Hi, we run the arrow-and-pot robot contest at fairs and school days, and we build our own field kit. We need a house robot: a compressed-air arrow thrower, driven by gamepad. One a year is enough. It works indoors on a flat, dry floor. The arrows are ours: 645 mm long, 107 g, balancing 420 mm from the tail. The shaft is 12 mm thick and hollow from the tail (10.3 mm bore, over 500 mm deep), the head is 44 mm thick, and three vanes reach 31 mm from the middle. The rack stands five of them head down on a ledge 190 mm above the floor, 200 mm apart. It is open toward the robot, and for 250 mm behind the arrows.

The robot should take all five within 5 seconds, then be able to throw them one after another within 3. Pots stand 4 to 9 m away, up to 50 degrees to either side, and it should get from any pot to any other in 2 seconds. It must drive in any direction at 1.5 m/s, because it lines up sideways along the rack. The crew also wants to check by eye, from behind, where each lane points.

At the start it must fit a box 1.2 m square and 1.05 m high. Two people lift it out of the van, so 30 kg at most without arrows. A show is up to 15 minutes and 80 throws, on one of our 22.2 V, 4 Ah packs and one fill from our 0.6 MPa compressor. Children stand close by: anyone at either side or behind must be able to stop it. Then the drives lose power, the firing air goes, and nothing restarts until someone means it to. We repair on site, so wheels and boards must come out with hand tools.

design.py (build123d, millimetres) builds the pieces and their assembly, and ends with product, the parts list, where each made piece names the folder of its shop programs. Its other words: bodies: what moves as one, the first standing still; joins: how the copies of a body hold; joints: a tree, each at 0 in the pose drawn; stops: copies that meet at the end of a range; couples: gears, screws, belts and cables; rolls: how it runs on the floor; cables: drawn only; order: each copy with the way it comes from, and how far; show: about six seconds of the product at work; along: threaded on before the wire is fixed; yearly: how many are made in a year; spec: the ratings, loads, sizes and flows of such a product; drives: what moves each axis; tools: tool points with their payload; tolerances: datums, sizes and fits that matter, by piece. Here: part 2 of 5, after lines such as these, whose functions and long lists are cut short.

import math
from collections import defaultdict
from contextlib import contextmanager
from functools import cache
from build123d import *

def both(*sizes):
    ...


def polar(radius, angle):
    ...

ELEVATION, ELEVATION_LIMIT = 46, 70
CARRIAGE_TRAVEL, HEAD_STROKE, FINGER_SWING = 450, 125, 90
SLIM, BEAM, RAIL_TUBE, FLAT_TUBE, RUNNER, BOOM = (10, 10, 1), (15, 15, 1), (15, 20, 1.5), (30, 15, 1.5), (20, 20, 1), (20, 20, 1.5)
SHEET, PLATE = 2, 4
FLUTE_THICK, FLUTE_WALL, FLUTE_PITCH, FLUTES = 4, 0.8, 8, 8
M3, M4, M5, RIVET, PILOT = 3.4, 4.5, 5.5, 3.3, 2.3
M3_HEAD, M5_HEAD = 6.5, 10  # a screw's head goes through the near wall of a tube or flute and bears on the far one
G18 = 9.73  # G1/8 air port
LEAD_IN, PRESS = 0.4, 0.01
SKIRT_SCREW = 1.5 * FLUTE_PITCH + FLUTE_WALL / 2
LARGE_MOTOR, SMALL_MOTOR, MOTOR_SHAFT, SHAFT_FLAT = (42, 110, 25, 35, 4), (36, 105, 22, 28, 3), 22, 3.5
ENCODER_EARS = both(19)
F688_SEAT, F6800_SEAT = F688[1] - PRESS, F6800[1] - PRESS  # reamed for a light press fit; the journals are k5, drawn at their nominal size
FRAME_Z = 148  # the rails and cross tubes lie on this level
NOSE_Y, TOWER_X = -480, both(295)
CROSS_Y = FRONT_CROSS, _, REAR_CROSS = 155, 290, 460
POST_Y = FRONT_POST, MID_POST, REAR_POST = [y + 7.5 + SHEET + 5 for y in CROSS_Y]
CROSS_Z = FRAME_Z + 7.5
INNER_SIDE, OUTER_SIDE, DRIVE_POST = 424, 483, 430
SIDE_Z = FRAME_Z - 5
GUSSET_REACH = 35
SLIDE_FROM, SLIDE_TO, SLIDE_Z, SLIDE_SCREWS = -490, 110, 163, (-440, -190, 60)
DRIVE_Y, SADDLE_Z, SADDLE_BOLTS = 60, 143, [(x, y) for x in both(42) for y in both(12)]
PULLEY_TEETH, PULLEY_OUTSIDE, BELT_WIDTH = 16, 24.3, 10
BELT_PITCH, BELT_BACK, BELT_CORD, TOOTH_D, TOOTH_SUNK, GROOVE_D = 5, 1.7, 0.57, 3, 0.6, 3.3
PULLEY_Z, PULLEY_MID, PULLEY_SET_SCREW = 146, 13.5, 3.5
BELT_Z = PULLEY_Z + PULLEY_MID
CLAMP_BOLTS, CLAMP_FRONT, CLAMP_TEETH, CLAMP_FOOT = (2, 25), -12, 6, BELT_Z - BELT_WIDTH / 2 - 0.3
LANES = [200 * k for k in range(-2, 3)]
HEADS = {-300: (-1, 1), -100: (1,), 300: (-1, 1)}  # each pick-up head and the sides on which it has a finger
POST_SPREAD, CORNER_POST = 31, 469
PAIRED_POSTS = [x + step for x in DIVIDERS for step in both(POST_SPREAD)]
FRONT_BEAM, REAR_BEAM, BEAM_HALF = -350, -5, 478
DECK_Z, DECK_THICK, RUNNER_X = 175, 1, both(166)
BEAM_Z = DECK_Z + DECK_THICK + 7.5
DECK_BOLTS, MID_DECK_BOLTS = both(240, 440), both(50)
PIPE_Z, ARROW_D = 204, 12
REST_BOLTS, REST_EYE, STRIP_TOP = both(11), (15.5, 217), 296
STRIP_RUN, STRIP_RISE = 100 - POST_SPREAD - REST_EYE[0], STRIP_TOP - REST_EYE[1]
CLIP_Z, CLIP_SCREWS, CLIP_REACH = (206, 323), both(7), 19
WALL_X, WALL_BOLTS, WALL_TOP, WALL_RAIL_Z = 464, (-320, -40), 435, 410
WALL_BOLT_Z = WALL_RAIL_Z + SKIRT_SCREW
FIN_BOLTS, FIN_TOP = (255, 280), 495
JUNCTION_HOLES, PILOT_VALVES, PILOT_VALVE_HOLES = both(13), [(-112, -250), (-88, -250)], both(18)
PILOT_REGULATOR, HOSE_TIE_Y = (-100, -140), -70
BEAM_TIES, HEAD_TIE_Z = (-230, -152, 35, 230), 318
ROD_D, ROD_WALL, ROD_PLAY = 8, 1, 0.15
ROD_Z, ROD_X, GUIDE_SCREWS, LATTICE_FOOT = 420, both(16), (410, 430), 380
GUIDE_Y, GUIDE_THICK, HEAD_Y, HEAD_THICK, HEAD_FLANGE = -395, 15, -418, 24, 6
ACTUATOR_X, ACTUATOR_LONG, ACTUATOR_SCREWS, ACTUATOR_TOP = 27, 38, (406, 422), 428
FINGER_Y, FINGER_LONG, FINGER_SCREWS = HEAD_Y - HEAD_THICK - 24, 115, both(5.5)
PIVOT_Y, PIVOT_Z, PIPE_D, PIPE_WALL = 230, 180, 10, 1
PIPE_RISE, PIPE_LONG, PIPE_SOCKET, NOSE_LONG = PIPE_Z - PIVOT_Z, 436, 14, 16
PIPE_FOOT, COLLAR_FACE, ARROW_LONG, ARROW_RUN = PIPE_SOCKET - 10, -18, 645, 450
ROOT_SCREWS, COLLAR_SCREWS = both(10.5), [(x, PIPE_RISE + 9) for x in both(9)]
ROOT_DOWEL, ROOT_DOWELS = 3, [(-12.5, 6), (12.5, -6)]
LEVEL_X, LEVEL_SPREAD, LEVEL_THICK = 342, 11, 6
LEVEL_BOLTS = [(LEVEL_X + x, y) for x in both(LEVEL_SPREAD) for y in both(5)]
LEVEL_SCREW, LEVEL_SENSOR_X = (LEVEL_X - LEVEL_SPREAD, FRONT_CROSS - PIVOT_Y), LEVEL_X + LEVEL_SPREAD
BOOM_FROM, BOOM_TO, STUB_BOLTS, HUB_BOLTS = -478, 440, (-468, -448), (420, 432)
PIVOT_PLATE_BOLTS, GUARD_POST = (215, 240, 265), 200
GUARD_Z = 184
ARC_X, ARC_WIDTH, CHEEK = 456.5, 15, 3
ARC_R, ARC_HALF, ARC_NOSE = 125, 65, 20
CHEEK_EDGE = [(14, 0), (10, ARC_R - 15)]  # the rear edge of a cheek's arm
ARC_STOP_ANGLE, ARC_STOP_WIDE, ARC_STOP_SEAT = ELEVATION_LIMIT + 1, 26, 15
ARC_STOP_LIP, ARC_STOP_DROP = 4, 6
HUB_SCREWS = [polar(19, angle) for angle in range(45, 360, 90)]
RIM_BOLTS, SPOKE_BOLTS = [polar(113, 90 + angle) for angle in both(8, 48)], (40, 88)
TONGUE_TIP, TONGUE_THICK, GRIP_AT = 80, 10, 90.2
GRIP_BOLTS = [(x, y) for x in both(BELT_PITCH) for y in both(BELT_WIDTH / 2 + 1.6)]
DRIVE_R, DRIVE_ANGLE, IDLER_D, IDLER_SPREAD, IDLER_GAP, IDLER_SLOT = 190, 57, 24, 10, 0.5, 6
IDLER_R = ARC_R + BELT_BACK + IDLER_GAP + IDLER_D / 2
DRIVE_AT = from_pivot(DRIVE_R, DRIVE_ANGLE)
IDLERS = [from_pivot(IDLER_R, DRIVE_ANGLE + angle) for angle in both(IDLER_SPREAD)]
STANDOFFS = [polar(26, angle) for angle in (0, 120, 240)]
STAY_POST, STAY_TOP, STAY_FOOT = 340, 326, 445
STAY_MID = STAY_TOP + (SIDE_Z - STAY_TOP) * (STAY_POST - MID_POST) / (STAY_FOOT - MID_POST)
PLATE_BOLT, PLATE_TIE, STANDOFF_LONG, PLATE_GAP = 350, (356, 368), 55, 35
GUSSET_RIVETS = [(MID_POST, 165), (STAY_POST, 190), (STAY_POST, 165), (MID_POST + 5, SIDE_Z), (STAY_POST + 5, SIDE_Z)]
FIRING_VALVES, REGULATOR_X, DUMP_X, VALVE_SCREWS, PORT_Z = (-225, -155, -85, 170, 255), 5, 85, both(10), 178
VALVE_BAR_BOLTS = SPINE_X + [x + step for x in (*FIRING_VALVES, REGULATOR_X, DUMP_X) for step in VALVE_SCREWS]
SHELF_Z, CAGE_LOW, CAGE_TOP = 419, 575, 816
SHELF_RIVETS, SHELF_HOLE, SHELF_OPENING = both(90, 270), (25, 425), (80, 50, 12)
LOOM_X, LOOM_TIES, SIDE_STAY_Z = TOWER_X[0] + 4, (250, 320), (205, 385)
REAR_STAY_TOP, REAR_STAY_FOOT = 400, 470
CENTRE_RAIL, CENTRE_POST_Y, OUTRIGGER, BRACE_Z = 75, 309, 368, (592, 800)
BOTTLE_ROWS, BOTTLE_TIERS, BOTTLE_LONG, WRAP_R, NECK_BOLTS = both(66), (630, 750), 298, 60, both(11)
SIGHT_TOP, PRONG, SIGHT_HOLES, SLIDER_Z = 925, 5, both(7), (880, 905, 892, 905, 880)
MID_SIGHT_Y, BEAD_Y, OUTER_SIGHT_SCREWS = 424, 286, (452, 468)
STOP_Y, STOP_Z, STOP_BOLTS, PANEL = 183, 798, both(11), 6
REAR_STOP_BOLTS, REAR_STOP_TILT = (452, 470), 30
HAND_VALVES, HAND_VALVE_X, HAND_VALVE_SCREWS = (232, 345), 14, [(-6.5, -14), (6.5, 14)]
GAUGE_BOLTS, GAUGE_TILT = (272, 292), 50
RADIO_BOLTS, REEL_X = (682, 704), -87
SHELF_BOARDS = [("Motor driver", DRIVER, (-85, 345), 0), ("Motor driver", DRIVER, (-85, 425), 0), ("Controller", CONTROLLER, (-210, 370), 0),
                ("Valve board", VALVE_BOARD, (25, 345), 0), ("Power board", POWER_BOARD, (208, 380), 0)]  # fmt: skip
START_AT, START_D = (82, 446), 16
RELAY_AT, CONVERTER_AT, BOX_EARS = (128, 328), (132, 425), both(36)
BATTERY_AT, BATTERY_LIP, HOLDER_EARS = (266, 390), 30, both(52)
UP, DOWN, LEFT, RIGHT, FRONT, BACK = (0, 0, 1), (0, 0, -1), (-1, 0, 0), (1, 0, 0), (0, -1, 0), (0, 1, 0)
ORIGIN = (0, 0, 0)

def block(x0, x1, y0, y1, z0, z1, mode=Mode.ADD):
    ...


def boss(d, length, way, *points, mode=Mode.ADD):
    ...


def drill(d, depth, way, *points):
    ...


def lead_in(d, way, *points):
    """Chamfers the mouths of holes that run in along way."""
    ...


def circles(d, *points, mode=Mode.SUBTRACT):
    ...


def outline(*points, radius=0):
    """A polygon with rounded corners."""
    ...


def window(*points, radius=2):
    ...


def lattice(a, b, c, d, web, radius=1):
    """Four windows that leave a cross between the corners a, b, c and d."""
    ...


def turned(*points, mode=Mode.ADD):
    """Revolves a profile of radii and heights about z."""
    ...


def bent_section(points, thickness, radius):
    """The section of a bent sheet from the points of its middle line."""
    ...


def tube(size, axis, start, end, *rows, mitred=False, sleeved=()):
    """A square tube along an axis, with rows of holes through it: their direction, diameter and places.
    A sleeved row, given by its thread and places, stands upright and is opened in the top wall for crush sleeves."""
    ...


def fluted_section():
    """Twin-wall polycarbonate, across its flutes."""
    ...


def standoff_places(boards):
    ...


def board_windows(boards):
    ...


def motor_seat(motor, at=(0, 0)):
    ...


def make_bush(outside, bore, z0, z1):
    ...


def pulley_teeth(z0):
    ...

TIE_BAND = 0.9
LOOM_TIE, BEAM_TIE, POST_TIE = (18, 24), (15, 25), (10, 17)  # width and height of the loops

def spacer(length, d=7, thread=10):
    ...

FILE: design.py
@cache
def make_valve_bar():
    return tube(BEAM, "x", -250, 280, sleeved=[(4, VALVE_BAR_BOLTS)])


@cache
def make_outer_side_tube():
    gusset = [y for y, z in GUSSET_RIVETS if z == SIDE_Z]
    return tube(SLIM, "y", FRONT_CROSS - 15, REAR_CROSS + 12, ("z", M3, CROSS_Y), ("x", M3, [GUARD_POST, *PIVOT_PLATE_BOLTS, STAY_FOOT]), ("x", RIVET, gusset))


@cache
def make_inner_side_tube():
    return tube(SLIM, "y", FRONT_CROSS - 15, REAR_CROSS + 12, ("z", M3, CROSS_Y))


@cache
def make_post_gusset():
    with BuildPart() as gusset:
        with BuildSketch():
            add(outline((-5, -7.5), (GUSSET_REACH + 7, -7.5), (GUSSET_REACH + 7, 5), (5, GUSSET_REACH + 7), (-5, GUSSET_REACH + 7), radius=2))
            circles(M3, (0, 0), (GUSSET_REACH, 0))
            circles(RIVET, (0, GUSSET_REACH))
            window((8, 10), (26, 10), (8, 28))
        extrude(amount=SHEET / 2, both=True)
    return gusset.part


@cache
def make_slide_rail():
    with BuildPart() as rail:
        block(0, 11, SLIDE_FROM, SLIDE_TO, -10, 10)
        block(6, 11, SLIDE_FROM, SLIDE_TO - 3, -5.05, 5.05, Mode.SUBTRACT)
        block(6, 9, SLIDE_TO - 3 - CARRIAGE_TRAVEL - 120, SLIDE_TO - 3, -8.05, 8.05, Mode.SUBTRACT)
        drill(3, 6, RIGHT, *[(0, y, 0) for y in SLIDE_SCREWS])
    return rail.part


@cache
def make_slide_member():
    with BuildPart() as member:
        block(6.05, 16, SLIDE_FROM + 10, SLIDE_TO - 3, -5, 5)
        block(6.05, 8.95, SLIDE_TO - 3 - 120, SLIDE_TO - 3, -8, 8)
        drill(3, 7, LEFT, *[(16, y, 0) for y in SLIDE_SCREWS])
    return member.part


@cache
def make_idler_pulley():
    with BuildPart() as pulley:
        pulley_teeth(0)
        drill(10.1, 13, UP, ORIGIN)
    return pulley.part


IDLER_HIGH = 19


@cache
def make_idler_sleeve():
    seat = BELT_Z - 6.5 - FRAME_Z
    with BuildPart() as sleeve:
        turned((2.55, 0), (7, 0), (7, seat - 0.05), (5, seat - 0.05), (5, seat + 13.05), (7, seat + 13.05), (7, IDLER_HIGH), (2.55, IDLER_HIGH))
    return sleeve.part


@cache
def make_carriage_belt():  # its back; the teeth stand 2.1 further in
    with BuildPart() as belt:
        with BuildSketch():
            SlotCenterToCenter(DRIVE_Y - NOSE_Y, PULLEY_OUTSIDE + 2 * BELT_BACK, rotation=90)
            SlotCenterToCenter(DRIVE_Y - NOSE_Y, PULLEY_OUTSIDE, rotation=90, mode=Mode.SUBTRACT)
        extrude(amount=BELT_WIDTH / 2, both=True)
    return belt.part


@cache
def make_vane_guide():
    """An arrow's lower vanes pass over its two tips. One that hangs lower meets the bevelled V and bends aside; raising the pipes seats the arrow."""
    top = PIPE_Z - 14 - CROSS_Z
    notch = lambda y, sunk: Plane.XZ.offset(-y) * outline((0, top - 14 - sunk), (30, top + 14 - sunk), (-30, top + 14 - sunk))
    with BuildPart() as guide:
        block(-20, 20, 20, 24, 7.5, top)
        extrude(notch(20, 0), 4, dir=BACK, mode=Mode.SUBTRACT)
        loft([notch(20, 4), notch(23, 0)], mode=Mode.SUBTRACT)
        block(-20, 20, -12.5, 20, 7.5, 11.5)
        block(-20, 20, -12.5, -7.5, -7.5, 7.5)
        drill(M3, 5, BACK, *[(x, -12.5, 0) for x in REST_BOLTS])
    return guide.part


VALVE_PORT = PORT_Z - FRAME_Z - 15


def ported_body(width):
    """The foot of a valve: tapped for two screws below, and for G1/8 fittings in front and behind."""
    block(-width / 2, width / 2, -24, 24, 0, 30)
    drill(4, 8, UP, *[(x, 0) for x in VALVE_SCREWS])
    drill(G18, 10, BACK, (0, -24, VALVE_PORT))
    drill(G18, 10, FRONT, (0, 24, VALVE_PORT))


@cache
def make_solenoid_valve():
    """At rest its front port is open to the exhaust in the top of its core."""
    with BuildPart() as valve:
        ported_body(34)
        boss(14, 92, UP, (0, 0, 30))
        drill(5, 8, DOWN, (0, 0, 122))
    return valve.part


@cache
def make_valve_coil():
    with BuildPart() as coil:
        block(-20, 20, -22, 22, 34, 112)
        chamfer(coil.edges(), 2.5)
        block(20, 25, -12, 12, 58, 84)
        drill(14, 112, UP, ORIGIN)
    return coil.part


@cache
def make_dump_valve():  # at rest its front port is open to the exhaust in its side
    with BuildPart() as valve:
        ported_body(34)
        block(-11, 11, -15, 15, 30, 66)
        chamfer(valve.edges().group_by(Axis.Z)[-1], 2)
        drill(6, 4, LEFT, (17, 0, 24))
    return valve.part


@cache
def make_regulator():
    with BuildPart() as regulator:
        ported_body(48)
        block(-25, 25, -25, 25, 30, 100)
        chamfer(regulator.edges().group_by(Axis.Z)[-1], 3)
        boss(14, 12, UP, (0, 10, 100))
    return regulator.part


# ---------------------------------------------------------------- Carriage
ALL_POSTS = PAIRED_POSTS + both(CORNER_POST)
POST_FOOT = DECK_Z + DECK_THICK
FRONT_ROW, REAR_ROW = FRONT_BEAM + 12.5, REAR_BEAM - 12.5  # posts and rests stand inside the beams


@cache
def make_right_runner():
    screws = [(0, y, SLIDE_Z - DECK_Z + 10) for y in SLIDE_SCREWS]
    with BuildPart() as runner:
        add(tube(RUNNER, "y", NOSE_Y, SLIDE_TO, sleeved=[(4, [FRONT_BEAM, REAR_BEAM])]))
        drill(M3, 10, LEFT, *screws)
        drill(M3_HEAD, 10, RIGHT, *screws)
    return runner.part


@cache
def make_left_runner():
    return mirror(make_right_runner(), Plane.YZ)


@cache
def make_runner_plug():
    with BuildPart() as plug:
        block(-10, 10, -5, 0, -10, 10)
        chamfer(plug.edges().group_by(Axis.Y)[0], 1.5)
        block(-9.02, 9.02, 0, 12, -9.02, 9.02)
        block(-7, 7, 0, 12, -7, 7, Mode.SUBTRACT)
    return plug.part


def carriage_beam(*rows):
    rests = [x + step for x in LANES for step in REST_BOLTS]
    return tube(BEAM, "x", -BEAM_HALF, BEAM_HALF, ("y", M3, ALL_POSTS + rests), ("z", M3, DECK_BOLTS), *rows, sleeved=[(4, RUNNER_X)])


@cache
def make_front_beam():
    return carriage_beam(("z", M3, MID_DECK_BOLTS + [x + step for x in HEADS for step in JUNCTION_HOLES]))


@cache
def make_rear_beam():
    return carriage_beam(("z", M3, [MID_DECK_BOLTS[0], *CLAMP_BOLTS]))


@cache
def make_deck():
    with BuildPart() as deck:
        with BuildSketch():
            add(outline((-BEAM_HALF, FRONT_BEAM - 7.5), (BEAM_HALF, FRONT_BEAM - 7.5), (BEAM_HALF, REAR_BEAM + 7.5), (-BEAM_HALF, REAR_BEAM + 7.5), radius=2))
            circles(M4, *[(x, y) for x in RUNNER_X for y in (FRONT_BEAM, REAR_BEAM)])
            circles(M3, *[(x, FRONT_BEAM) for x in DECK_BOLTS + MID_DECK_BOLTS + [x + step for x in HEADS for step in JUNCTION_HOLES]])
            circles(M3, *[(x, REAR_BEAM) for x in [*DECK_BOLTS, MID_DECK_BOLTS[0], *CLAMP_BOLTS]])
            circles(M3, *[(x, y + step) for x, y in [*PILOT_VALVES, PILOT_REGULATOR] for step in PILOT_VALVE_HOLES])
            circles(M3, *[(PILOT_REGULATOR[0] + x, HOSE_TIE_Y) for x in both((LOOM_TIE[0] + TIE_BAND) / 2)])
            circles(M3, *[(x, FRONT_BEAM + (BEAM_TIE[0] + TIE_BAND) / 2) for x in BEAM_TIES])
        extrude(amount=DECK_THICK)
    return deck.part


@cache
def make_apron():
    """Catches the arrows' heads; it is turned over for the other side."""
    inner, outer = RUNNER_X[1] + 11, BEAM_HALF - 4
    with BuildPart() as apron:
        with BuildSketch():
            add(outline((inner, -128), (outer, -128), (outer, 7.5), (inner, 7.5), radius=3))
            circles(M3, *[(x, 0) for x in DECK_BOLTS[1::2] + [max(HEADS) + step for step in JUNCTION_HOLES]])
            circles(M3, (max(BEAM_TIES), -(BEAM_TIE[0] + TIE_BAND) / 2))
        extrude(amount=DECK_THICK / 2, both=True)
    return apron.part


def carriage_post(top, *rows):
    return tube(SLIM, "z", POST_FOOT, top, ("y", M3, [BEAM_Z]), ("y", RIVET, [STRIP_TOP]), *rows)


@cache
def make_head_post():
    return carriage_post(437, ("x", M3, [LATTICE_FOOT - 30, LATTICE_FOOT - 20, LATTICE_FOOT - 10, LATTICE_FOOT, GUIDE_SCREWS[1] - 10, GUIDE_SCREWS[1]]))


@cache
def make_lane_post():
    return carriage_post(337, ("x", M3, [*FIN_BOLTS, 320]))


@cache
def make_fin_post():
    return carriage_post(306, ("x", M3, FIN_BOLTS))


@cache
def make_corner_post():
    return carriage_post(337, ("y", M3, [z + step for z in CLIP_Z for step in CLIP_SCREWS]))


@cache
def make_notch_rest():
    """Its square V centres an arrow on the line of the pipe."""
    floor, half = PIPE_Z - ARROW_D / math.sqrt(2) - 0.2, ARROW_D / 2 + 1
    side = [(22, POST_FOOT), (22, 220), (17, 226), (12, 226), (half, 211), (half, floor + half)]
    with BuildPart() as rest:
        with BuildSketch(Plane.XZ):
            add(outline(*side, (0, floor), *[(-x, z) for x, z in side[::-1]], radius=1.5))
            circles(M3, *[(x, BEAM_Z) for x in REST_BOLTS], *[(x, REST_EYE[1]) for x in both(REST_EYE[0])])
        extrude(amount=5, both=True)
    return rest.part


def strip(length, width, *holes):
    with BuildPart() as piece:
        with BuildSketch():
            with Locations((length / 2, 0)):
                SlotCenterToCenter(length, width)
            for x, d in holes:
                circles(d, (x, 0))
        extrude(amount=SHEET / 2, both=True)
    return piece.part


@cache
def make_guide_strip():
    length = math.hypot(STRIP_RUN, STRIP_RISE)
    return strip(length, 8, (0, M3), (length, M3))


FIN_LEG, FIN_RADIUS, FIN_LEAN = POST_SPREAD - 5 - DECK_THICK / 2, 2, math.radians(7)
FIN_RIDGE = FIN_TOP - DECK_THICK - FIN_RADIUS + (FIN_RADIUS + DECK_THICK / 2) / math.sin(FIN_LEAN)
FIN_KNEE = FIN_RIDGE - FIN_LEG / math.tan(FIN_LEAN)
FIN_SECTION = [(-FIN_LEG, 240), (-FIN_LEG, FIN_KNEE), (0, FIN_RIDGE), (FIN_LEG, FIN_KNEE), (FIN_LEG, 240)]


@cache
def make_lane_fin():
    """A sheet folded over like a tent; it parts two lanes as the arrows fall."""
    with BuildPart() as fin:
        extrude(Plane.XZ.offset(-5) * bent_section(FIN_SECTION, DECK_THICK, FIN_RADIUS), 86, dir=FRONT)
        drill(M3, 60, RIGHT, *[(-30, 0, z) for z in FIN_BOLTS])
    return fin.part


@cache
def make_wall_clip():
    """Goes round a corner post; its slot takes the edge of the side wall."""
    wall = WALL_X - CORNER_POST
    with BuildPart() as clip:
        block(-9, 5, -11, 27, -14, 14)
        chamfer(clip.edges().filter_by(Axis.Z), 1.5)
        block(-5.2, 5, -5, 5, -14, 14, Mode.SUBTRACT)
        block(wall - 0.2, wall + SHEET, 9, 27, -14, 14, Mode.SUBTRACT)
        drill(M3, 6, BACK, *[(0, -11, z) for z in CLIP_SCREWS])
        drill(PILOT, 9, BACK, *[(0, 5, z) for z in CLIP_SCREWS])
        drill(M3, 4, RIGHT, (-9, CLIP_REACH, 0))
        drill(PILOT, 9, LEFT, (5, CLIP_REACH, 0))
    return clip.part


WALL_FLUTES, SCORE_WIDE, SCORE_DEEP = [z for z in range(196, WALL_TOP - 4, FLUTE_PITCH) if abs(z - WALL_BOLT_Z) > 3 and all(abs(z - clip) > 3 for clip in CLIP_Z)], 0.15, 0.3


@cache
def make_side_wall():
    front, rear = FRONT_ROW + 10, REAR_ROW - 10
    with BuildPart() as wall:
        with BuildSketch(Plane.YZ):
            add(outline((front, 192), (rear, 192), (rear, 342), (-8, 342), (-8, WALL_TOP), (-350, WALL_TOP), (-350, 342), (front, 342), radius=2))
            window((-268, 248), (-100, 248), (-100, 372), (-268, 372))
            circles(M3, *[(y, z) for y in (FRONT_ROW + CLIP_REACH, REAR_ROW - CLIP_REACH) for z in CLIP_Z], *[(y, WALL_BOLT_Z) for y in WALL_BOLTS])
        extrude(amount=SHEET)
        with Locations(*[(SHEET, (front + rear) / 2, z) for z in WALL_FLUTES]):
            Box(2 * SCORE_DEEP, 400, SCORE_WIDE, mode=Mode.SUBTRACT)
    return wall.part


def wall_rail(side):
    with BuildPart() as rail:
        extrude(Plane.YZ.offset(-490) * fluted_section(), 500)
        for d, way in ((M3, side), (M3_HEAD, -side)):
            drill(d, FLUTE_THICK, (0, 0, way), *[(y, SKIRT_SCREW, FLUTE_THICK / 2) for y in WALL_BOLTS])
    return rail.part


@cache
def make_left_wall_rail():
    return wall_rail(-1)


@cache
def make_right_wall_rail():
    return wall_rail(1)


BELT_INSIDE = PULLEY_OUTSIDE / 2


@cache
def make_belt_clamp():  # goes down over one run of the belt and takes six of its teeth
    rear, top = CLAMP_FRONT + CLAMP_TEETH * BELT_PITCH, BELT_Z + BELT_WIDTH / 2 + 0.3
    with BuildPart() as clamp:
        block(CLAMP_BOLTS[0] - 6, CLAMP_BOLTS[1] + 6, CLAMP_FRONT, rear, CLAMP_FOOT, DECK_Z)
        block(BELT_INSIDE, BELT_INSIDE + BELT_BACK, CLAMP_FRONT, rear, CLAMP_FOOT, top, Mode.SUBTRACT)
        drill(GROOVE_D, top - CLAMP_FOOT, UP, *[(BELT_INSIDE - TOOTH_SUNK, CLAMP_FRONT + (k + 0.5) * BELT_PITCH, CLAMP_FOOT) for k in range(CLAMP_TEETH)])
        drill(M3, DECK_Z - CLAMP_FOOT, DOWN, *[(x, REAR_BEAM, DECK_Z) for x in CLAMP_BOLTS])
    return clamp.part


@cache
def make_belt_keeper():  # shuts the clamp's slot from below
    with BuildPart() as keeper:
        with BuildSketch():
            with Locations((sum(CLAMP_BOLTS) / 2, REAR_BEAM)):
                RectangleRounded(CLAMP_BOLTS[1] - CLAMP_BOLTS[0] + 12, 2 * (REAR_BEAM - CLAMP_FRONT), 2)
            circles(4.2, *[(x, REAR_BEAM) for x in CLAMP_BOLTS])
        extrude(amount=SHEET)
    return keeper.part


JUNCTION_PORTS = (-8, -2, 4)


@cache
def make_junction():
    """Three push-in tees in one block: each line runs through along the beam and branches upward."""
    with BuildPart() as junction:
        block(-17, 17, -7, 7, 0, 4)
        block(-9, 9, -12, 7, 4, 14)
        boss(6.5, 8, UP, *[(y * 0.7, y, 14) for y in JUNCTION_PORTS])
        drill(4, 6, DOWN, *[(y * 0.7, y, 22) for y in JUNCTION_PORTS])
        drill(4, 18, RIGHT, *[(-9, y, 9) for y in JUNCTION_PORTS])
        drill(M3, 4, UP, *[(x, 0) for x in JUNCTION_HOLES])
    return junction.part


@cache
def make_port_plug(d):
    with BuildPart() as plug:
        turned((0, -7), (d / 2, -7), (d / 2, 0), (d / 2 + 0.6, 0), (d / 2 + 0.6, 5), (0, 5))
    return plug.part


@cache
def make_pilot_valve():
    """It has a coil at each end and one lead. Its middle port is the inlet; it vents through its own silencer."""
    with BuildPart() as valve:
        block(-8, 8, -24, 24, 0, 18)
        for side in (-1, 1):
            block(-7, 7, side * 24, side * 50, 1, 22)
        boss(8, 10, UP, *[(0, y, 18) for y in (-9, 0, 9)])
        drill(4, 8, DOWN, *[(0, y, 28) for y in (-9, 0, 9)])
        drill(M3, 18, UP, *[(0, y) for y in PILOT_VALVE_HOLES])
    return valve.part


@cache
def make_pilot_regulator():
    with BuildPart() as regulator:
        block(-8, 8, -23, 23, 0, 4)
        boss(20, 20, UP, (0, 0, 4))
        boss(12, 14, UP, (0, 0, 24))
        boss(11, 28, BACK, (0, -14, 16))
        drill(6, 28, BACK, (0, -14, 16))
        drill(M3, 4, UP, *[(0, y) for y in PILOT_VALVE_HOLES])
    return regulator.part


# ---------------------------------------------------------------- Pick-up heads
GUIDE_MID = GUIDE_Y - GUIDE_THICK / 2


@cache
def make_lattice_plate():
    front, rear, top = GUIDE_Y - GUIDE_THICK, FRONT_ROW + 5, GUIDE_SCREWS[1] + 6
    with BuildPart() as plate:
        with BuildSketch(Plane.YZ):
            add(outline((front, 400), (rear, LATTICE_FOOT - 9), (rear, top), (front, top), radius=3))
            lattice((GUIDE_Y - 2, 398), (FRONT_ROW - 3, LATTICE_FOOT - 2), (FRONT_ROW - 3, top - 2), (GUIDE_Y - 2, top - 2), 5)
            circles(M3, *[(GUIDE_MID, z) for z in GUIDE_SCREWS], (FRONT_ROW, GUIDE_SCREWS[1]), (FRONT_ROW, LATTICE_FOOT))
        extrude(amount=CHEEK / 2, both=True)
    return plate.part


def rod_guide(half, thick, middle, screws):
    with BuildPart() as guide:
        with BuildSketch():
            RectangleRounded(2 * half, 32, 2)
            circles(ROD_D + ROD_PLAY, *[(x, 0) for x in ROD_X])
            circles(middle, (0, 0))
        extrude(amount=thick / 2, both=True)
        for side in (-1, 1):
            lead_in(ROD_D + ROD_PLAY, (0, 0, -side), *[(x, 0, side * thick / 2) for x in ROD_X])
            drill(3, 11, (-side, 0, 0), *[(side * half, z - ROD_Z, 0) for z in screws])
    return guide.part


@cache
def make_front_guide():  # tapped M8 x 1 for the cylinder's nose
    return rod_guide(POST_SPREAD + 5, GUIDE_THICK, 8, GUIDE_SCREWS)


@cache
def make_rear_guide():
    return rod_guide(POST_SPREAD - 5, 10, 13, GUIDE_SCREWS[1:])


BARREL_LONG, CYLINDER_PORTS = 190, (9, 180)


@cache
def make_cylinder_barrel():
    """The shoulder lies on z = 0 and the rod leaves toward -z."""
    with BuildPart() as barrel:
        turned((2.05, -10), (4, -10), (4, 0), (6, 0), (6, BARREL_LONG), (0, BARREL_LONG), (0, HEAD_STROKE + 28), (5, HEAD_STROKE + 28), (5, 18), (2.05, 18))
        drill(5, 3.5, BACK, *[(0, -6, z) for z in CYLINDER_PORTS])
    return barrel.part


@cache
def make_cylinder_rod():
    tip = HEAD_Y - GUIDE_Y - 7
    with BuildPart() as rod:
        turned((0, tip), (2, tip), (2, HEAD_STROKE + 18), (4.95, HEAD_STROKE + 18), (4.95, HEAD_STROKE + 28), (0, HEAD_STROKE + 28))
    return rod.part


@cache
def make_flow_control():
    """An elbow with a needle valve and an M5 stem."""
    with BuildPart() as elbow:
        boss(5, 4, UP, (0, 0, -3))
        boss(9, 15, UP, (0, 0, 0.5))
        boss(8.5, 18, RIGHT, (0, 0, 8))
        drill(4, 9, LEFT, (18, 0, 8))
    return elbow.part


ROD_PIN = HEAD_THICK / 2


@cache
def make_guide_rod():
    with BuildPart() as rod:
        add(make_bush(ROD_D, ROD_D - 2 * ROD_WALL, 0, 245))
        drill(3.2, 10, BACK, (0, -5, ROD_PIN))
    return rod.part


@cache
def make_head_block():
    """Its rear face lies on y = 0 and the rods on z = 0."""
    with BuildPart() as head:
        extrude(Plane.XZ * outline((-36, -20), (36, -20), (36, 13), (30, 19), (-30, 19), (-36, 13), radius=2), HEAD_THICK, dir=FRONT)
        block(-36, 36, HEAD_FLANGE - HEAD_THICK, 0, -20, -8, Mode.SUBTRACT)
        drill(8.2, HEAD_THICK, FRONT, *[(x, 0, 0) for x in ROD_X])
        drill(5, 9, FRONT, ORIGIN)
        drill(M3, HEAD_THICK, FRONT, *[(x, 0, z - ROD_Z) for x in both(ACTUATOR_X) for z in ACTUATOR_SCREWS])
        drill(M3, 27, DOWN, *[(x, -ROD_PIN, 19) for x in ROD_X])
    return head.part


ACTUATOR_REAR = HEAD_Y - HEAD_THICK - FINGER_Y


@cache
def make_rotary_actuator():
    """Its top face lies on z = 0, round the shaft."""
    with BuildPart() as case:
        block(-13, 13, ACTUATOR_REAR - ACTUATOR_LONG, ACTUATOR_REAR, -30, 0)
        chamfer(case.edges().filter_by(Axis.Z), 1)
        drill(6.1, 20, DOWN, ORIGIN)
        boss(8, 9, DOWN, (0, 10, -30))
        drill(4, 7, UP, (0, 10, -39))
        for y, way in ((ACTUATOR_REAR, FRONT), (ACTUATOR_REAR - ACTUATOR_LONG, BACK)):
            drill(3, 9, way, *[(0, y, z - ACTUATOR_TOP) for z in ACTUATOR_SCREWS])
    return case.part


ACTUATOR_HUB = 4.5


@cache
def make_actuator_shaft():
    with BuildPart() as shaft:
        turned((0, -19.9), (3, -19.9), (3, 0.1), (9, 0.1), (9, ACTUATOR_HUB), (0, ACTUATOR_HUB))
        drill(3, ACTUATOR_HUB, UP, *[(x, 0) for x in FINGER_SCREWS])
    return shaft.part


@cache
def make_finger():
    with BuildPart() as finger:
        with BuildSketch():
            add(outline((-10, -10), (14, -10), (FINGER_LONG, -5), (FINGER_LONG, 5), (14, 10), (-10, 10), radius=4))
            window((22, -4), (FINGER_LONG - 12, -1.6), (FINGER_LONG - 12, 1.6), (22, 4), radius=1.4)
            circles(M3, *[(x, 0) for x in FINGER_SCREWS])
        extrude(amount=CHEEK)
    return finger.part


@cache
def make_head_tie():
    with BuildPart() as tie:
        with BuildSketch(Plane.XZ):
            add(outline((-38, ACTUATOR_TOP - 30), (38, ACTUATOR_TOP - 30), (38, ACTUATOR_TOP), (-38, ACTUATOR_TOP), radius=2))
            circles(M3, *[(x, z) for x in both(ACTUATOR_X) for z in ACTUATOR_SCREWS])
            window((-9, ACTUATOR_TOP - 24), (9, ACTUATOR_TOP - 24), (9, ACTUATOR_TOP - 6), (-9, ACTUATOR_TOP - 6))
        extrude(amount=SHEET)
    return tie.part


BUMPER_THICK = 12


@cache
def make_bumper():
    with BuildPart() as bumper:
        block(-10, 10, -BUMPER_THICK, 0, ACTUATOR_TOP - 31, ACTUATOR_TOP + 1)
        chamfer(bumper.edges().group_by(Axis.Y)[0], 2)
        drill(M3, BUMPER_THICK, FRONT, *[(0, 0, z) for z in ACTUATOR_SCREWS])
    return bumper.part


# ---------------------------------------------------------------- Launcher
JOURNAL = OUTER_SIDE + 4  # the shoulders that bear on the pivot bearings
ARC_FROM, ARC_TO = ARC_X - ARC_WIDTH / 2, ARC_X + ARC_WIDTH / 2


@cache
def make_boom():
    roots = [x + step for x in LANES for step in ROOT_SCREWS]
    with BuildPart() as boom:
        add(tube(BOOM, "x", BOOM_FROM, BOOM_TO, ("z", M3, roots), ("y", M4, STUB_BOLTS + HUB_BOLTS)))
        drill(M3_HEAD, 10, DOWN, *[(x, 0, 0) for x in roots])
        drill(ROOT_DOWEL - PRESS, 20, UP, *[(lane + x, y, -10) for lane in LANES for x, y in ROOT_DOWELS])
        drill(M3, 20, UP, *[(*at, -10) for at in LEVEL_BOLTS])
    return boom.part


@cache
def make_level_arm():  # its screw comes down on the front cross tube when the pipes are level; the home sensor looks up at it
    half, tip = LEVEL_SPREAD + 7, LEVEL_SCREW[1] - 10
    with BuildPart() as arm:
        with BuildSketch():
            add(outline((LEVEL_X - half, tip), (LEVEL_X + half, tip), (LEVEL_X + half, 10), (LEVEL_X - half, 10), radius=3))
            window((LEVEL_X - 8, tip + 24), (LEVEL_X + 8, tip + 24), (LEVEL_X + 4, -22), (LEVEL_X - 4, -22), radius=3)
            circles(M3, *LEVEL_BOLTS)
            circles(4, LEVEL_SCREW)
        extrude(amount=LEVEL_THICK)
    return arm.part


@cache
def make_pivot_stub():  # z runs outward from the end of the boom
    shoulder = JOURNAL + BOOM_FROM
    with BuildPart() as stub:
        turned((0, -38), (7.95, -38), (8.45, -37.5), (8.45, 0), (10, 0), (10, 4), (6.2, 4), (6.2, shoulder), (5, shoulder), (5, shoulder + 5.5), (4.5, shoulder + 6), (0, shoulder + 6))
        drill(M4, 20, RIGHT, *[(-10, 0, BOOM_FROM - x) for x in STUB_BOLTS])
    return stub.part


@cache
def make_arc_hub():  # z runs outward from the end of the boom
    near, far, shoulder = ARC_FROM - BOOM_TO, ARC_TO - BOOM_TO, JOURNAL - BOOM_TO
    with BuildPart() as hub:
        turned((0, -26), (7.95, -26), (8.45, -25.5), (8.45, 0), (10, 0), (10, near), (25, near), (25, far), (10, far), (10, far + CHEEK), (6.2, far + CHEEK), (6.2, shoulder),
               (5, shoulder), (5, shoulder + 5), (4, shoulder + 5.5), (4, shoulder + 13.5), (3.5, shoulder + 14), (0, shoulder + 14))  # fmt: skip
        drill(M4, 20, RIGHT, *[(-10, 0, x - BOOM_TO) for x in HUB_BOLTS])
        drill(M3, ARC_WIDTH, UP, *[(*at, near) for at in HUB_SCREWS])
    return hub.part


@cache
def make_root_block():
    """Stands on the boom; the pipe is sealed into its front and the hose elbow screws into its rear."""
    with BuildPart() as root:
        block(-16, 16, -10, 14, 10, PIPE_RISE + 15)
        drill(PIPE_D, PIPE_SOCKET, BACK, (0, -10, PIPE_RISE))  # H7
        drill(8.8, 24, BACK, (0, -10, PIPE_RISE))
        drill(G18, 8, FRONT, (0, 14, PIPE_RISE))
        drill(3, 12, UP, *[(x, 0, 10) for x in ROOT_SCREWS])
        drill(ROOT_DOWEL - PRESS, 8, UP, *[(*at, 10) for at in ROOT_DOWELS])
        drill(ROOT_DOWEL - 0.3, 8.5, UP, *[(*at, 10) for at in ROOT_DOWELS])  # the drill goes on past the reamer
        drill(3, 8, BACK, *[(x, -10, z) for x, z in COLLAR_SCREWS])
    return root.part


@cache
def make_launch_pipe():
    with BuildPart() as pipe:
        outside, inside, seat = PIPE_D / 2, PIPE_D / 2 - PIPE_WALL, (PIPE_D - 0.06) / 2
        turned((inside, 0), (seat - 0.3, 0), (seat, 0.8), (seat, PIPE_SOCKET + 1), (outside, PIPE_SOCKET + 1.5), (outside, PIPE_LONG), (inside, PIPE_LONG))
    return pipe.part


NOSE_BORE, NOSE_SPIGOT = 5.5, 10


@cache
def make_pipe_nose():  # finds a tail that lies up to 2.4 off the pipe's line
    with BuildPart() as nose:
        bore, spigot = NOSE_BORE / 2, PIPE_D / 2 - PIPE_WALL - 0.1
        turned((bore, -NOSE_SPIGOT), (spigot - 0.3, -NOSE_SPIGOT), (spigot, 0.5 - NOSE_SPIGOT), (spigot, 0), (PIPE_D / 2, 0), (PIPE_D / 2, 2), (3.3, NOSE_LONG), (bore, NOSE_LONG))
    return nose.part


COLLAR_THICK = -10 - COLLAR_FACE

@cache
def make_tail_collar():
    with BuildPart() as collar:
        turned((5.15, 0), (23, 0), (23, COLLAR_THICK - 2), (21, COLLAR_THICK), (5.15, COLLAR_THICK))
        eyes = [(x, z - PIPE_RISE) for x, z in COLLAR_SCREWS]
        drill(M3, COLLAR_THICK, UP, *eyes)
        drill(6.4, 2, DOWN, *[(*at, COLLAR_THICK) for at in eyes])
    return collar.part


ARROW_HEAD = 80
ARROW_SHAFT = ARROW_LONG - ARROW_HEAD + 4


@cache
def make_arrow_shaft():
    with BuildPart() as shaft:
        turned((5.7, 0), (ARROW_D / 2, 0), (ARROW_D / 2, ARROW_SHAFT + 10), (0, ARROW_SHAFT + 10), (0, ARROW_SHAFT), (5.15, ARROW_SHAFT), (5.15, 4))
    return shaft.part


@cache
def make_arrow_head():
    with BuildPart() as head:
        with BuildSketch(Plane.XZ):
            with Locations((0, ARROW_LONG - ARROW_HEAD / 2)):
                Ellipse(22, ARROW_HEAD / 2)
            split(bisect_by=Plane.YZ)
        revolve(axis=Axis.Z)
        drill(ARROW_D, 20, DOWN, (0, 0, ARROW_SHAFT + 10))
    return head.part


@cache
def make_arrow_vane():
    with BuildPart() as vane:
        with BuildSketch(Plane.XZ):
            with BuildLine():
                Spline((31, 22), (27, 70), (18, 115), (ARROW_D / 2, 150))
                Polyline((ARROW_D / 2, 150), (ARROW_D / 2, 6), (31, 22))
            make_face()
        extrude(amount=0.5, both=True)
    return vane.part


def nose_frame(side):
    """At one end of the arc: x runs outward along the end face, y points away from it."""
    return Rot(0, 0, 90 + side * ARC_HALF) * Rot(90 - side * 90, 0, 0)


def arc_track(side, lift, start=90):
    """The line that lies lift above the rim: from an angle on the arc, round one nose and down to the tip of the tongue."""
    radius, turn = ARC_R + lift, 90 + side * (ARC_HALF - math.degrees(math.asin(ARC_NOSE / (ARC_R - ARC_NOSE))))
    on_face = lambda x: (nose_frame(side) * Pos(x, lift)).position
    with BuildLine() as track:
        arc = ThreePointArc(polar(radius, start), polar(radius, (start + turn) / 2), polar(radius, turn))
        nose = TangentArc(arc @ 1, on_face(math.sqrt((ARC_R - ARC_NOSE) ** 2 - ARC_NOSE**2)), tangent=arc % 1)
        Line(nose @ 1, on_face(TONGUE_TIP))
    return Wire(track.line.edges())


def arc_teeth(side, start=90):
    """The middles of the belt's teeth, one pitch apart along its cord, beyond an angle on the arc."""
    cord = arc_track(side, BELT_CORD)
    first = math.radians(abs(start - 90)) * (ARC_R + BELT_CORD)
    shares = [run / cord.length for k in range(40) if first + 2 < (run := (k + 0.5) * BELT_PITCH) < cord.length - 3]
    return [cord @ share + (cord % share).rotate(Axis.Z, side * 90) * (BELT_CORD + TOOTH_SUNK) for share in shares]


@cache
def make_arc_rim():
    """One half, turned over for the other. The belt's teeth lie in its grooves, round the nose and down the tongue, and carry the pull."""
    with BuildPart() as rim:
        with BuildSketch() as shape:
            Circle(ARC_R)
            Circle(ARC_R - 22, mode=Mode.SUBTRACT)
            add(outline(*[(nose_frame(1) * Pos(x, y)).position for x, y in ((TONGUE_TIP, 0), (110, 0), (110, -TONGUE_THICK), (TONGUE_TIP, -TONGUE_THICK))], radius=2))
            add(outline((0, 0), (0, 300), polar(300, 90 + ARC_HALF)), mode=Mode.INTERSECT)
            fillet(shape.vertices().filter_by(lambda corner: abs(Vector(corner).length - ARC_R) < 0.01).sort_by(Axis.X)[0], ARC_NOSE)
            circles(GROOVE_D, *arc_teeth(1))
            circles(M3, *[(x, y) for x, y in RIM_BOLTS if x < 0])
        extrude(amount=ARC_WIDTH / 2, both=True)
        for x, z in GRIP_BOLTS:
            with Locations(nose_frame(1) * Pos(GRIP_AT + x, -TONGUE_THICK / 2, z + math.copysign(0.1, z))):
                Box(M3, TONGUE_THICK, M3 + 0.4, mode=Mode.SUBTRACT)
    return rim.part


@cache
def make_arc_cheek():
    with BuildPart() as cheek:
        with BuildSketch():
            SlotArc(Edge.make_circle(ARC_R - 11, start_angle=90 - 48, end_angle=90 + 48), 28)
            add(outline(*CHEEK_EDGE, *[(-x, y) for x, y in reversed(CHEEK_EDGE)]))
            Circle(27)
            for side in (-1, 1):
                SlotArc(Edge.make_circle(ARC_R - 11, start_angle=90 + side * 28 - 13, end_angle=90 + side * 28 + 13), 10, mode=Mode.SUBTRACT)
            circles(20.2, (0, 0))
            circles(M3, *HUB_SCREWS, *RIM_BOLTS, *[(0, r) for r in SPOKE_BOLTS])
        extrude(amount=CHEEK / 2, both=True)
    return cheek.part


@cache
def make_arc_spoke():
    return tube(BEAM, "y", 27, ARC_R - 24, ("z", M3, SPOKE_BOLTS))


@cache
def make_arc_stop():
    """Stands on the mid cross tube. The arms of both cheeks land flat on its slope before the arrows can reach the tower."""
    rear, front = BEAM[0] / 2, -BEAM[0] / 2 - ARC_STOP_LIP
    pivot = Vector(PIVOT_Y - CROSS_Y[1], PIVOT_Z - FRAME_Z - BEAM[1])
    root, tip = (pivot + Vector(point).rotate(Axis.Z, -ARC_STOP_ANGLE) for point in CHEEK_EDGE)
    slope = [(y, root.Y + (y - root.X) * (tip.Y - root.Y) / (tip.X - root.X)) for y in (rear, front)]
    with BuildPart() as stop:
        with BuildSketch(Plane.YZ) as shape:
            add(outline((front, -ARC_STOP_DROP), (-rear, -ARC_STOP_DROP), (-rear, 0), (rear, 0), *slope))
            fillet(shape.vertices().sort_by(Axis.Y)[-1], 1.5)
        extrude(amount=ARC_STOP_WIDE / 2, both=True)
        drill(M3, ARC_STOP_SEAT, UP, ORIGIN)
        drill(M3_HEAD, slope[0][1], UP, (0, 0, ARC_STOP_SEAT))
    return stop.part


@cache
def make_belt_grip():
    """Two of them squeeze the belt onto a tongue of the rim; their bolts lie in its notches, close beside the belt."""
    with BuildPart() as grip:
        with BuildSketch():
            RectangleRounded(20, 26, 2)
            circles(M3, *GRIP_BOLTS)
        extrude(amount=SHEET)
    return grip.part


IDLER_BEND = (IDLER_D + BELT_BACK) / 2
LIFT_OFF = math.degrees(math.acos(1 - IDLER_GAP / IDLER_R))  # the belt leaves the rim so far before an idler


def on_idler(angle, side):
    """Where the belt that comes from the rim meets the idler at that angle."""
    return Vector(polar(IDLER_R, angle)) - Vector(polar(IDLER_BEND, angle + side * LIFT_OFF))


def belt_end(side, tail):
    """The belt from an idler round one end of the arc, where it is gripped."""
    idler = ELEVATION + DRIVE_ANGLE + side * IDLER_SPREAD
    seated = arc_track(side, BELT_BACK / 2, idler + side * LIFT_OFF)
    with BuildPart() as belt:
        with BuildSketch():
            with BuildLine():
                Line(on_idler(idler, side), seated @ 0)
                add(seated)
                if tail:
                    curl = JernArc(seated @ 1, seated % 1, 12, -side * 60)
                    Line(curl @ 1, curl @ 1 + (curl % 1) * tail)
            trace(line_width=BELT_BACK)
            circles(TOOTH_D, *arc_teeth(side, idler + side * LIFT_OFF), mode=Mode.ADD)
        extrude(amount=BELT_WIDTH / 2, both=True)
    return belt.part


@cache
def make_front_belt_end():
    return belt_end(1, 30)


@cache
def make_rear_belt_end():
    return belt_end(-1, 0)


@cache
def make_elevation_belt():  # its back; the teeth stand 2.1 further in
    """The loop that the two idlers lift off the arc and over the pulley; y points from the pivot to the pulley."""
    small, large = IDLER_BEND, (PULLEY_OUTSIDE + BELT_BACK) / 2
    idler, pulley = Vector(polar(IDLER_R, 90 - IDLER_SPREAD)), Vector(0, DRIVE_R)
    between = pulley - idler
    across = between.normalized().rotate(Axis.Z, math.degrees(math.acos((small + large) / between.length)))
    leave, meet = idler + across * small, pulley - across * large
    with BuildPart() as belt:
        with BuildSketch():
            with BuildLine():
                TangentArc(leave, on_idler(90 - IDLER_SPREAD, -1), tangent=leave - meet)
                Line(leave, meet)
                mirror(about=Plane.YZ)
                ThreePointArc(meet, (0, DRIVE_R + large), (-meet.X, meet.Y))
            trace(line_width=BELT_BACK)
        extrude(amount=BELT_WIDTH / 2, both=True)
    return belt.part


@cache
def make_pivot_plate():
    first, last = PIVOT_PLATE_BOLTS[0] - PIVOT_Y, PIVOT_PLATE_BOLTS[-1] - PIVOT_Y
    foot = SIDE_Z - PIVOT_Z
    with BuildPart() as plate:
        with BuildSketch():
            add(outline((first - 9, foot - 5), (last + 6, foot - 5), (last + 6, -6), (24, 18), (first - 9, 18), radius=3))
            circles(F6800_SEAT, (0, 0))
            circles(3, *[(x, 0) for x in ENCODER_EARS])
            circles(M3, *[(y - PIVOT_Y, foot) for y in PIVOT_PLATE_BOLTS])
            window((-18, -30), (0, -30), (-18, -12))
            window((8, -30), (34, -30), (34, -10), (22, -10))
        extrude(amount=PLATE / 2, both=True)
        for side in (-1, 1):
            lead_in(F6800_SEAT, (0, 0, -side), (0, 0, side * PLATE / 2))
    return plate.part


@cache
def make_guard_post():
    return tube(SLIM, "z", SIDE_Z - 5, GUARD_Z + 16, ("x", M3, [SIDE_Z, GUARD_Z + 10]))


@cache
def make_encoder_guard():
    """A bow over the pivot's encoder, screwed to the guard post and the outer drive post."""
    span = MID_POST - GUARD_POST
    with BuildPart() as guard:
        with BuildSketch():
            inside = (0, span + 6), (0, span - 8), (15, span - 40), (15, 13), (10, 8), (10, -6)
            add(outline(*inside, (20, -6), (20, 6), (36, 13), (44, 40), (36, 74), (10, span - 7), (10, span + 6), radius=2))
            window((21, 17), (31, 20), (37, 40), (31, 69), (16, span - 22), (21, span - 38), radius=2)
        extrude(amount=20)
        drill(M3, 10, RIGHT, (10, 0, 10), (0, span, 10))
    return guard.part


@cache
def make_inner_drive_post():
    return tube(SLIM, "z", FRAME_Z, SHELF_Z, ("y", M3, [CROSS_Z, SHELF_Z - 7.5]), ("y", RIVET, [CROSS_Z + GUSSET_REACH]), ("x", M3, [STAY_TOP, PLATE_BOLT]))


@cache
def make_outer_drive_post():
    gusset = [z for y, z in GUSSET_RIVETS if y == MID_POST]
    return tube(SLIM, "z", FRAME_Z, SHELF_Z, ("y", M3, [SHELF_Z - 7.5]), ("x", M3, [GUARD_Z + 10, STAY_TOP, PLATE_BOLT]), ("x", RIVET, gusset))


@cache
def make_stay_post():
    return tube(SLIM, "z", FRAME_Z, STAY_MID + 10, ("x", M3, [STAY_MID]), ("x", RIVET, [z for y, z in GUSSET_RIVETS if y == STAY_POST]))


STAY = Vector(0, STAY_FOOT - MID_POST, SIDE_Z - STAY_TOP)


@cache
def make_stay():
    return tube(SLIM, "x", -6, STAY.length + 6, ("z", M3, [0, STAY.length * (STAY_POST - MID_POST) / STAY.Y, STAY.length]))


@cache
def make_stay_gusset():
    with BuildPart() as gusset:
        with BuildSketch(Plane.YZ):
            add(outline((MID_POST - 6, SIDE_Z - 5), (STAY_POST + 14, SIDE_Z - 5), (STAY_POST + 5, 197), (STAY_POST - 6, 197), (STAY_POST - 9, 153), (MID_POST + 12, 153), (MID_POST + 5, 172), (MID_POST - 6, 172), radius=2))
            circles(RIVET, *GUSSET_RIVETS)
        extrude(amount=SHEET)
    return gusset.part


@cache
def make_drive_plate():
    y, z = DRIVE_AT
    with BuildPart() as plate:
        with BuildSketch(Plane.YZ):
            add(outline((IDLERS[1][0] - 13, IDLERS[1][1]), (IDLERS[0][0], IDLERS[0][1] - 12), (STAY_POST + 9, STAY_MID - 9), (y + 35, z - 4), (y + 33, PLATE_TIE[1] + 11), (MID_POST - 2, PLATE_BOLT + 19), radius=5))
            circles(F688_SEAT, DRIVE_AT)
            circles(M4, IDLERS[0])
            with Locations(IDLERS[1]):
                SlotCenterToCenter(IDLER_SLOT, M4, rotation=DRIVE_ANGLE + IDLER_SPREAD + 90, mode=Mode.SUBTRACT)
            circles(M3, (MID_POST, STAY_TOP), (MID_POST, PLATE_BOLT), (STAY_POST, STAY_MID), PLATE_TIE, *[(y + a, z + b) for a, b in STANDOFFS])
            circles(11, (304, 306), (340, 306), (338, 363))
        extrude(amount=PLATE)
        lead_in(F688_SEAT, RIGHT, (0, y, z))
        lead_in(F688_SEAT, LEFT, (PLATE, y, z))
    return plate.part


@cache
def make_elevation_motor_plate():
    with BuildPart() as plate:
        with BuildSketch():
            fillet(RegularPolygon(44, 3).vertices(), 9)
            motor_seat(SMALL_MOTOR)
            circles(M3, *STANDOFFS)
        extrude(amount=PLATE)
    return plate.part


@cache
def make_motor_spacer():
    return spacer(STANDOFF_LONG)


@cache
def make_plate_spacer():
    return spacer(PLATE_GAP)


GAP_FROM = ARC_X - PLATE_GAP / 2
PULLEY_X = ARC_X - PULLEY_MID
ELEVATION_MOTOR_X = GAP_FROM - 2 * PLATE - STANDOFF_LONG
COUPLING_HUB, COUPLING_DISC, SHAFT_SHORT = 9, 8, 0.5  # both shafts end short of the coupling's disc
COUPLING_X = ELEVATION_MOTOR_X + MOTOR_SHAFT + SHAFT_SHORT - COUPLING_HUB
SHAFT_FROM = COUPLING_X + COUPLING_HUB + COUPLING_DISC + SHAFT_SHORT
PULLEY_FLAT, FLAT_LONG = PULLEY_X + PULLEY_SET_SCREW - SHAFT_FROM, 8


@cache
def make_pulley_shaft():
    seat, shoulder = PULLEY_X + 20 - SHAFT_FROM, GAP_FROM + PLATE_GAP - 1 - SHAFT_FROM
    with BuildPart() as shaft:
        turned((0, 0), (3.5, 0), (4, 0.5), (4, seat), (5, seat), (5, shoulder), (4, shoulder), (4, shoulder + 5), (3.5, shoulder + 5.5), (0, shoulder + 5.5))
        block(SHAFT_FLAT, 5, -5, 5, PULLEY_FLAT - FLAT_LONG / 2, PULLEY_FLAT + FLAT_LONG / 2, Mode.SUBTRACT)
    return shaft.part


@cache
def make_coupling():
    near, far, end = COUPLING_HUB, COUPLING_HUB + COUPLING_DISC, 2 * COUPLING_HUB + COUPLING_DISC
    with BuildPart() as coupling:
        turned((0, near), (4, near), (4, 0), (10, 0), (10, near), (8, near), (8, far), (10, far), (10, end), (4, end), (4, far), (0, far))
    return coupling.part


@cache
def make_arc_idler_sleeve():
    with BuildPart() as sleeve:
        turned((2.05, -PLATE_GAP / 2), (3.4, -PLATE_GAP / 2), (3.4, -5.55), (2.9, -5.55), (2.9, 5.55), (3.4, 5.55), (3.4, PLATE_GAP / 2), (2.05, PLATE_GAP / 2))
    return sleeve.part


# ---------------------------------------------------------------- Tower
FRONT_RAIL, REAR_RAIL = FRONT_POST - 10, REAR_POST + 10
CAGE_FLOOR, CAGE_ROOF = CAGE_LOW - 10, CAGE_TOP + 10  # the rails that run fore and aft
SIDE_RAIL = TOWER_X[1] - 10


def tower_post(top, *rows):
    return tube(SLIM, "z", FRAME_Z, top, ("y", M3, [CROSS_Z]), ("y", RIVET, [CROSS_Z + GUSSET_REACH]), ("x", M3, [CAGE_FLOOR]), *rows)


@cache
def make_front_post():
    return tower_post(CAGE_TOP + 5, ("y", M3, [CAGE_LOW, CAGE_TOP, *BRACE_Z, *RADIO_BOLTS]), ("x", M3, SIDE_STAY_Z[:1]))


@cache
def make_mid_post():
    return tower_post(CAGE_FLOOR + 5, ("y", M3, [SHELF_Z - 7.5]), ("x", M3, SIDE_STAY_Z[1:]))


SIDE_STAY = Vector(0, MID_POST - FRONT_POST, SIDE_STAY_Z[1] - SIDE_STAY_Z[0])


@cache
def make_side_stay():
    return tube(SLIM, "x", -7, SIDE_STAY.length + 7, ("z", M3, [0, SIDE_STAY.length]))


@cache
def make_rear_post():
    return tower_post(CAGE_TOP + 5, ("y", M3, [REAR_STAY_TOP, SHELF_Z - 5, CAGE_LOW, CAGE_TOP]))


REAR_STAY = Vector(REAR_STAY_FOOT - TOWER_X[1], 0, CROSS_Z - REAR_STAY_TOP)
REAR_STAY_PLANE = Plane((TOWER_X[1], REAR_POST + 10, REAR_STAY_TOP), x_dir=REAR_STAY, z_dir=FRONT)


@cache
def make_rear_stay():
    return tube(SLIM, "x", -6, REAR_STAY.length + 6, ("z", M3, [0, REAR_STAY.length]))


@cache
def make_stay_packer():
    with BuildPart() as packer:
        turned((M3 / 2, 0), (5, 0), (5, SLIM[0] + SHEET), (M3 / 2, SLIM[0] + SHEET))
    return packer.part


@cache
def make_shelf_bar():
    return tube(BEAM, "x", TOWER_X[0] - 5, OUTER_SIDE + 14, ("y", M3, [*TOWER_X, DRIVE_POST, OUTER_SIDE]), ("z", RIVET, SHELF_RIVETS))


@cache
def make_shelf_rail():
    return tube(SLIM, "x", TOWER_X[0] - 5, TOWER_X[1] + 5, ("y", M3, TOWER_X), ("z", RIVET, SHELF_RIVETS))


SHELF_EDGES = MID_POST - 12.5, REAR_POST - 10


@cache
def make_shelf():
    with BuildPart() as shelf:
        with BuildSketch():
            half, front, rear = TOWER_X[1] - 6, SHELF_EDGES[0] - 7.5, SHELF_EDGES[1] + 5
            add(outline((-half, front), (half, front), (half, rear), (-half, rear), radius=3))
            circles(RIVET, *[(x, y) for x in SHELF_RIVETS for y in SHELF_EDGES])
            circles(4.2, *standoff_places(SHELF_BOARDS))
            circles(M3, *[(x + step, y) for x, y in (RELAY_AT, CONVERTER_AT) for step in BOX_EARS], *[(BATTERY_AT[0], BATTERY_AT[1] + step) for step in HOLDER_EARS])
            with Locations(SHELF_HOLE):
                RectangleRounded(*SHELF_OPENING, mode=Mode.SUBTRACT)
            circles(START_D + 0.2, START_AT)  # 16 mm panel hole
            board_windows(SHELF_BOARDS)
        extrude(amount=SHEET)
    return shelf.part


@cache
def make_edge_trim():
    length, width, radius = SHELF_OPENING
    with BuildPart() as trim:
        for grow, z0, z1, mode in ((3, -1, 0, Mode.ADD), (0, 0, SHEET, Mode.ADD), (3, SHEET, SHEET + 1, Mode.ADD), (-1.5, -1, SHEET + 1, Mode.SUBTRACT)):
            with BuildSketch(Plane.XY.offset(z0)):
                RectangleRounded(length + 2 * grow, width + 2 * grow, radius + grow)
            extrude(amount=z1 - z0, mode=mode)
    return trim.part


@cache
def make_start_button():  # its bezel bears on z = 0
    r = START_D / 2
    with BuildPart() as button:
        turned((0, -24), (r - 1, -24), (r - 1, -12), (r, -12), (r, 0), (r + 1.5, 0), (r + 1.5, 3), (r - 1.5, 3), (r - 1.5, 5), (0, 5))
    return button.part


def eared_box(length, width, height):
    with BuildPart() as box:
        block(-length / 2, length / 2, -width / 2, width / 2, 0, height)
        chamfer(box.edges().group_by(Axis.Z)[-1], 2)
        block(BOX_EARS[0] - 5, BOX_EARS[1] + 5, -7, 7, 0, 3)
        drill(M3, 3, UP, *[(x, 0) for x in BOX_EARS])
    return box.part


@cache
def make_relay():
    return eared_box(62, 46, 42)


@cache
def make_converter():
    return eared_box(62, 40, 36)


@cache
def make_battery_holder():
    with BuildPart() as holder:
        block(-20.8, 20.8, -45.3, 45.3, 0, 92)
        block(-12, 12, HOLDER_EARS[0] - 6, HOLDER_EARS[1] + 6, 0, 3)
        block(-17.8, 17.8, -42.3, 42.3, 3, 92, Mode.SUBTRACT)
        block(-12, 12, -46, 0, 24, 92, Mode.SUBTRACT)
        block(-17.8, 17.8, 0, 46, BATTERY_LIP, 92, Mode.SUBTRACT)
        drill(M3, 3, UP, *[(0, y) for y in HOLDER_EARS])
    return holder.part


@cache
def make_battery():
    with BuildPart() as battery:
        block(-17.5, 17.5, -42, 42, 0, 100)
        fillet(battery.edges().filter_by(Axis.Z), 4)
    return battery.part


@cache
def make_low_cross_rail():
    return tube(SLIM, "x", TOWER_X[0] - 10, TOWER_X[1] + 10, ("y", M3, TOWER_X), ("z", M3, both(CENTRE_RAIL)))


def top_cross_rail(*rows):
    return tube(SLIM, "x", -OUTRIGGER - 5, OUTRIGGER + 5, ("y", M3, TOWER_X), ("z", M3, both(CENTRE_RAIL, SIDE_RAIL, OUTRIGGER)), *rows)


@cache
def make_top_front_rail():
    return top_cross_rail(("y", M3, [REEL_X] + [x + step for x in LANES[1:4] for step in SIGHT_HOLES]))


@cache
def make_top_rear_rail():
    return top_cross_rail(("y", M3, [x + step for x in LANES[1:4:2] for step in SIGHT_HOLES]))


def long_rail(*rows):
    return tube(SLIM, "y", FRONT_RAIL - 6, REAR_RAIL + 6, *rows)


RAIL_ENDS = ("z", M3, [FRONT_RAIL, REAR_RAIL])
GUIDE_BOLTS = (FRONT_RAIL + 22, FRONT_RAIL + 62)


@cache
def make_low_side_rail():
    return long_rail(("x", M3, POST_Y))


@cache
def make_low_centre_rail():
    return long_rail(RAIL_ENDS, ("x", M3, [CENTRE_POST_Y, *GUIDE_BOLTS]))


@cache
def make_top_side_rail():
    return long_rail(RAIL_ENDS)


@cache
def make_top_centre_rail():
    return long_rail(RAIL_ENDS, ("x", M3, [CENTRE_POST_Y, *REAR_STOP_BOLTS]), ("z", M3, [*HAND_VALVES, *GAUGE_BOLTS, MID_SIGHT_Y]))


@cache
def make_outrigger():
    return long_rail(RAIL_ENDS, ("x", M3, [STOP_Y + step for step in STOP_BOLTS]), ("z", M3, [*[BEAD_Y + step for step in SIGHT_HOLES], *OUTER_SIGHT_SCREWS]))


@cache
def make_sight_bar():
    return tube(SLIM, "x", -CENTRE_RAIL - 6, CENTRE_RAIL + 6, ("z", M3, both(CENTRE_RAIL)), ("y", M3, SIGHT_HOLES))


@cache
def make_centre_post():
    return tube(SLIM, "z", CAGE_FLOOR - 5, CAGE_ROOF + 5, ("x", M3, [CAGE_FLOOR, CAGE_ROOF] + [z + step for z in BOTTLE_TIERS for step in NECK_BOLTS]))


BRACE = Vector(2 * TOWER_X[1], 0, BRACE_Z[1] - BRACE_Z[0])


@cache
def make_cross_brace():
    return strip(BRACE.length, 8, (0, M3), (BRACE.length, M3))


@cache
def make_neck_plate():
    with BuildPart() as plate:
        with BuildSketch(Plane.YZ):
            RectangleRounded(2 * BOTTLE_ROWS[1] + 46, 44, 3)
            circles(28.4, *[(y, 0) for y in BOTTLE_ROWS])
            circles(M3, *[(0, z) for z in NECK_BOLTS])
        extrude(amount=PLATE / 2, both=True)
    return plate.part
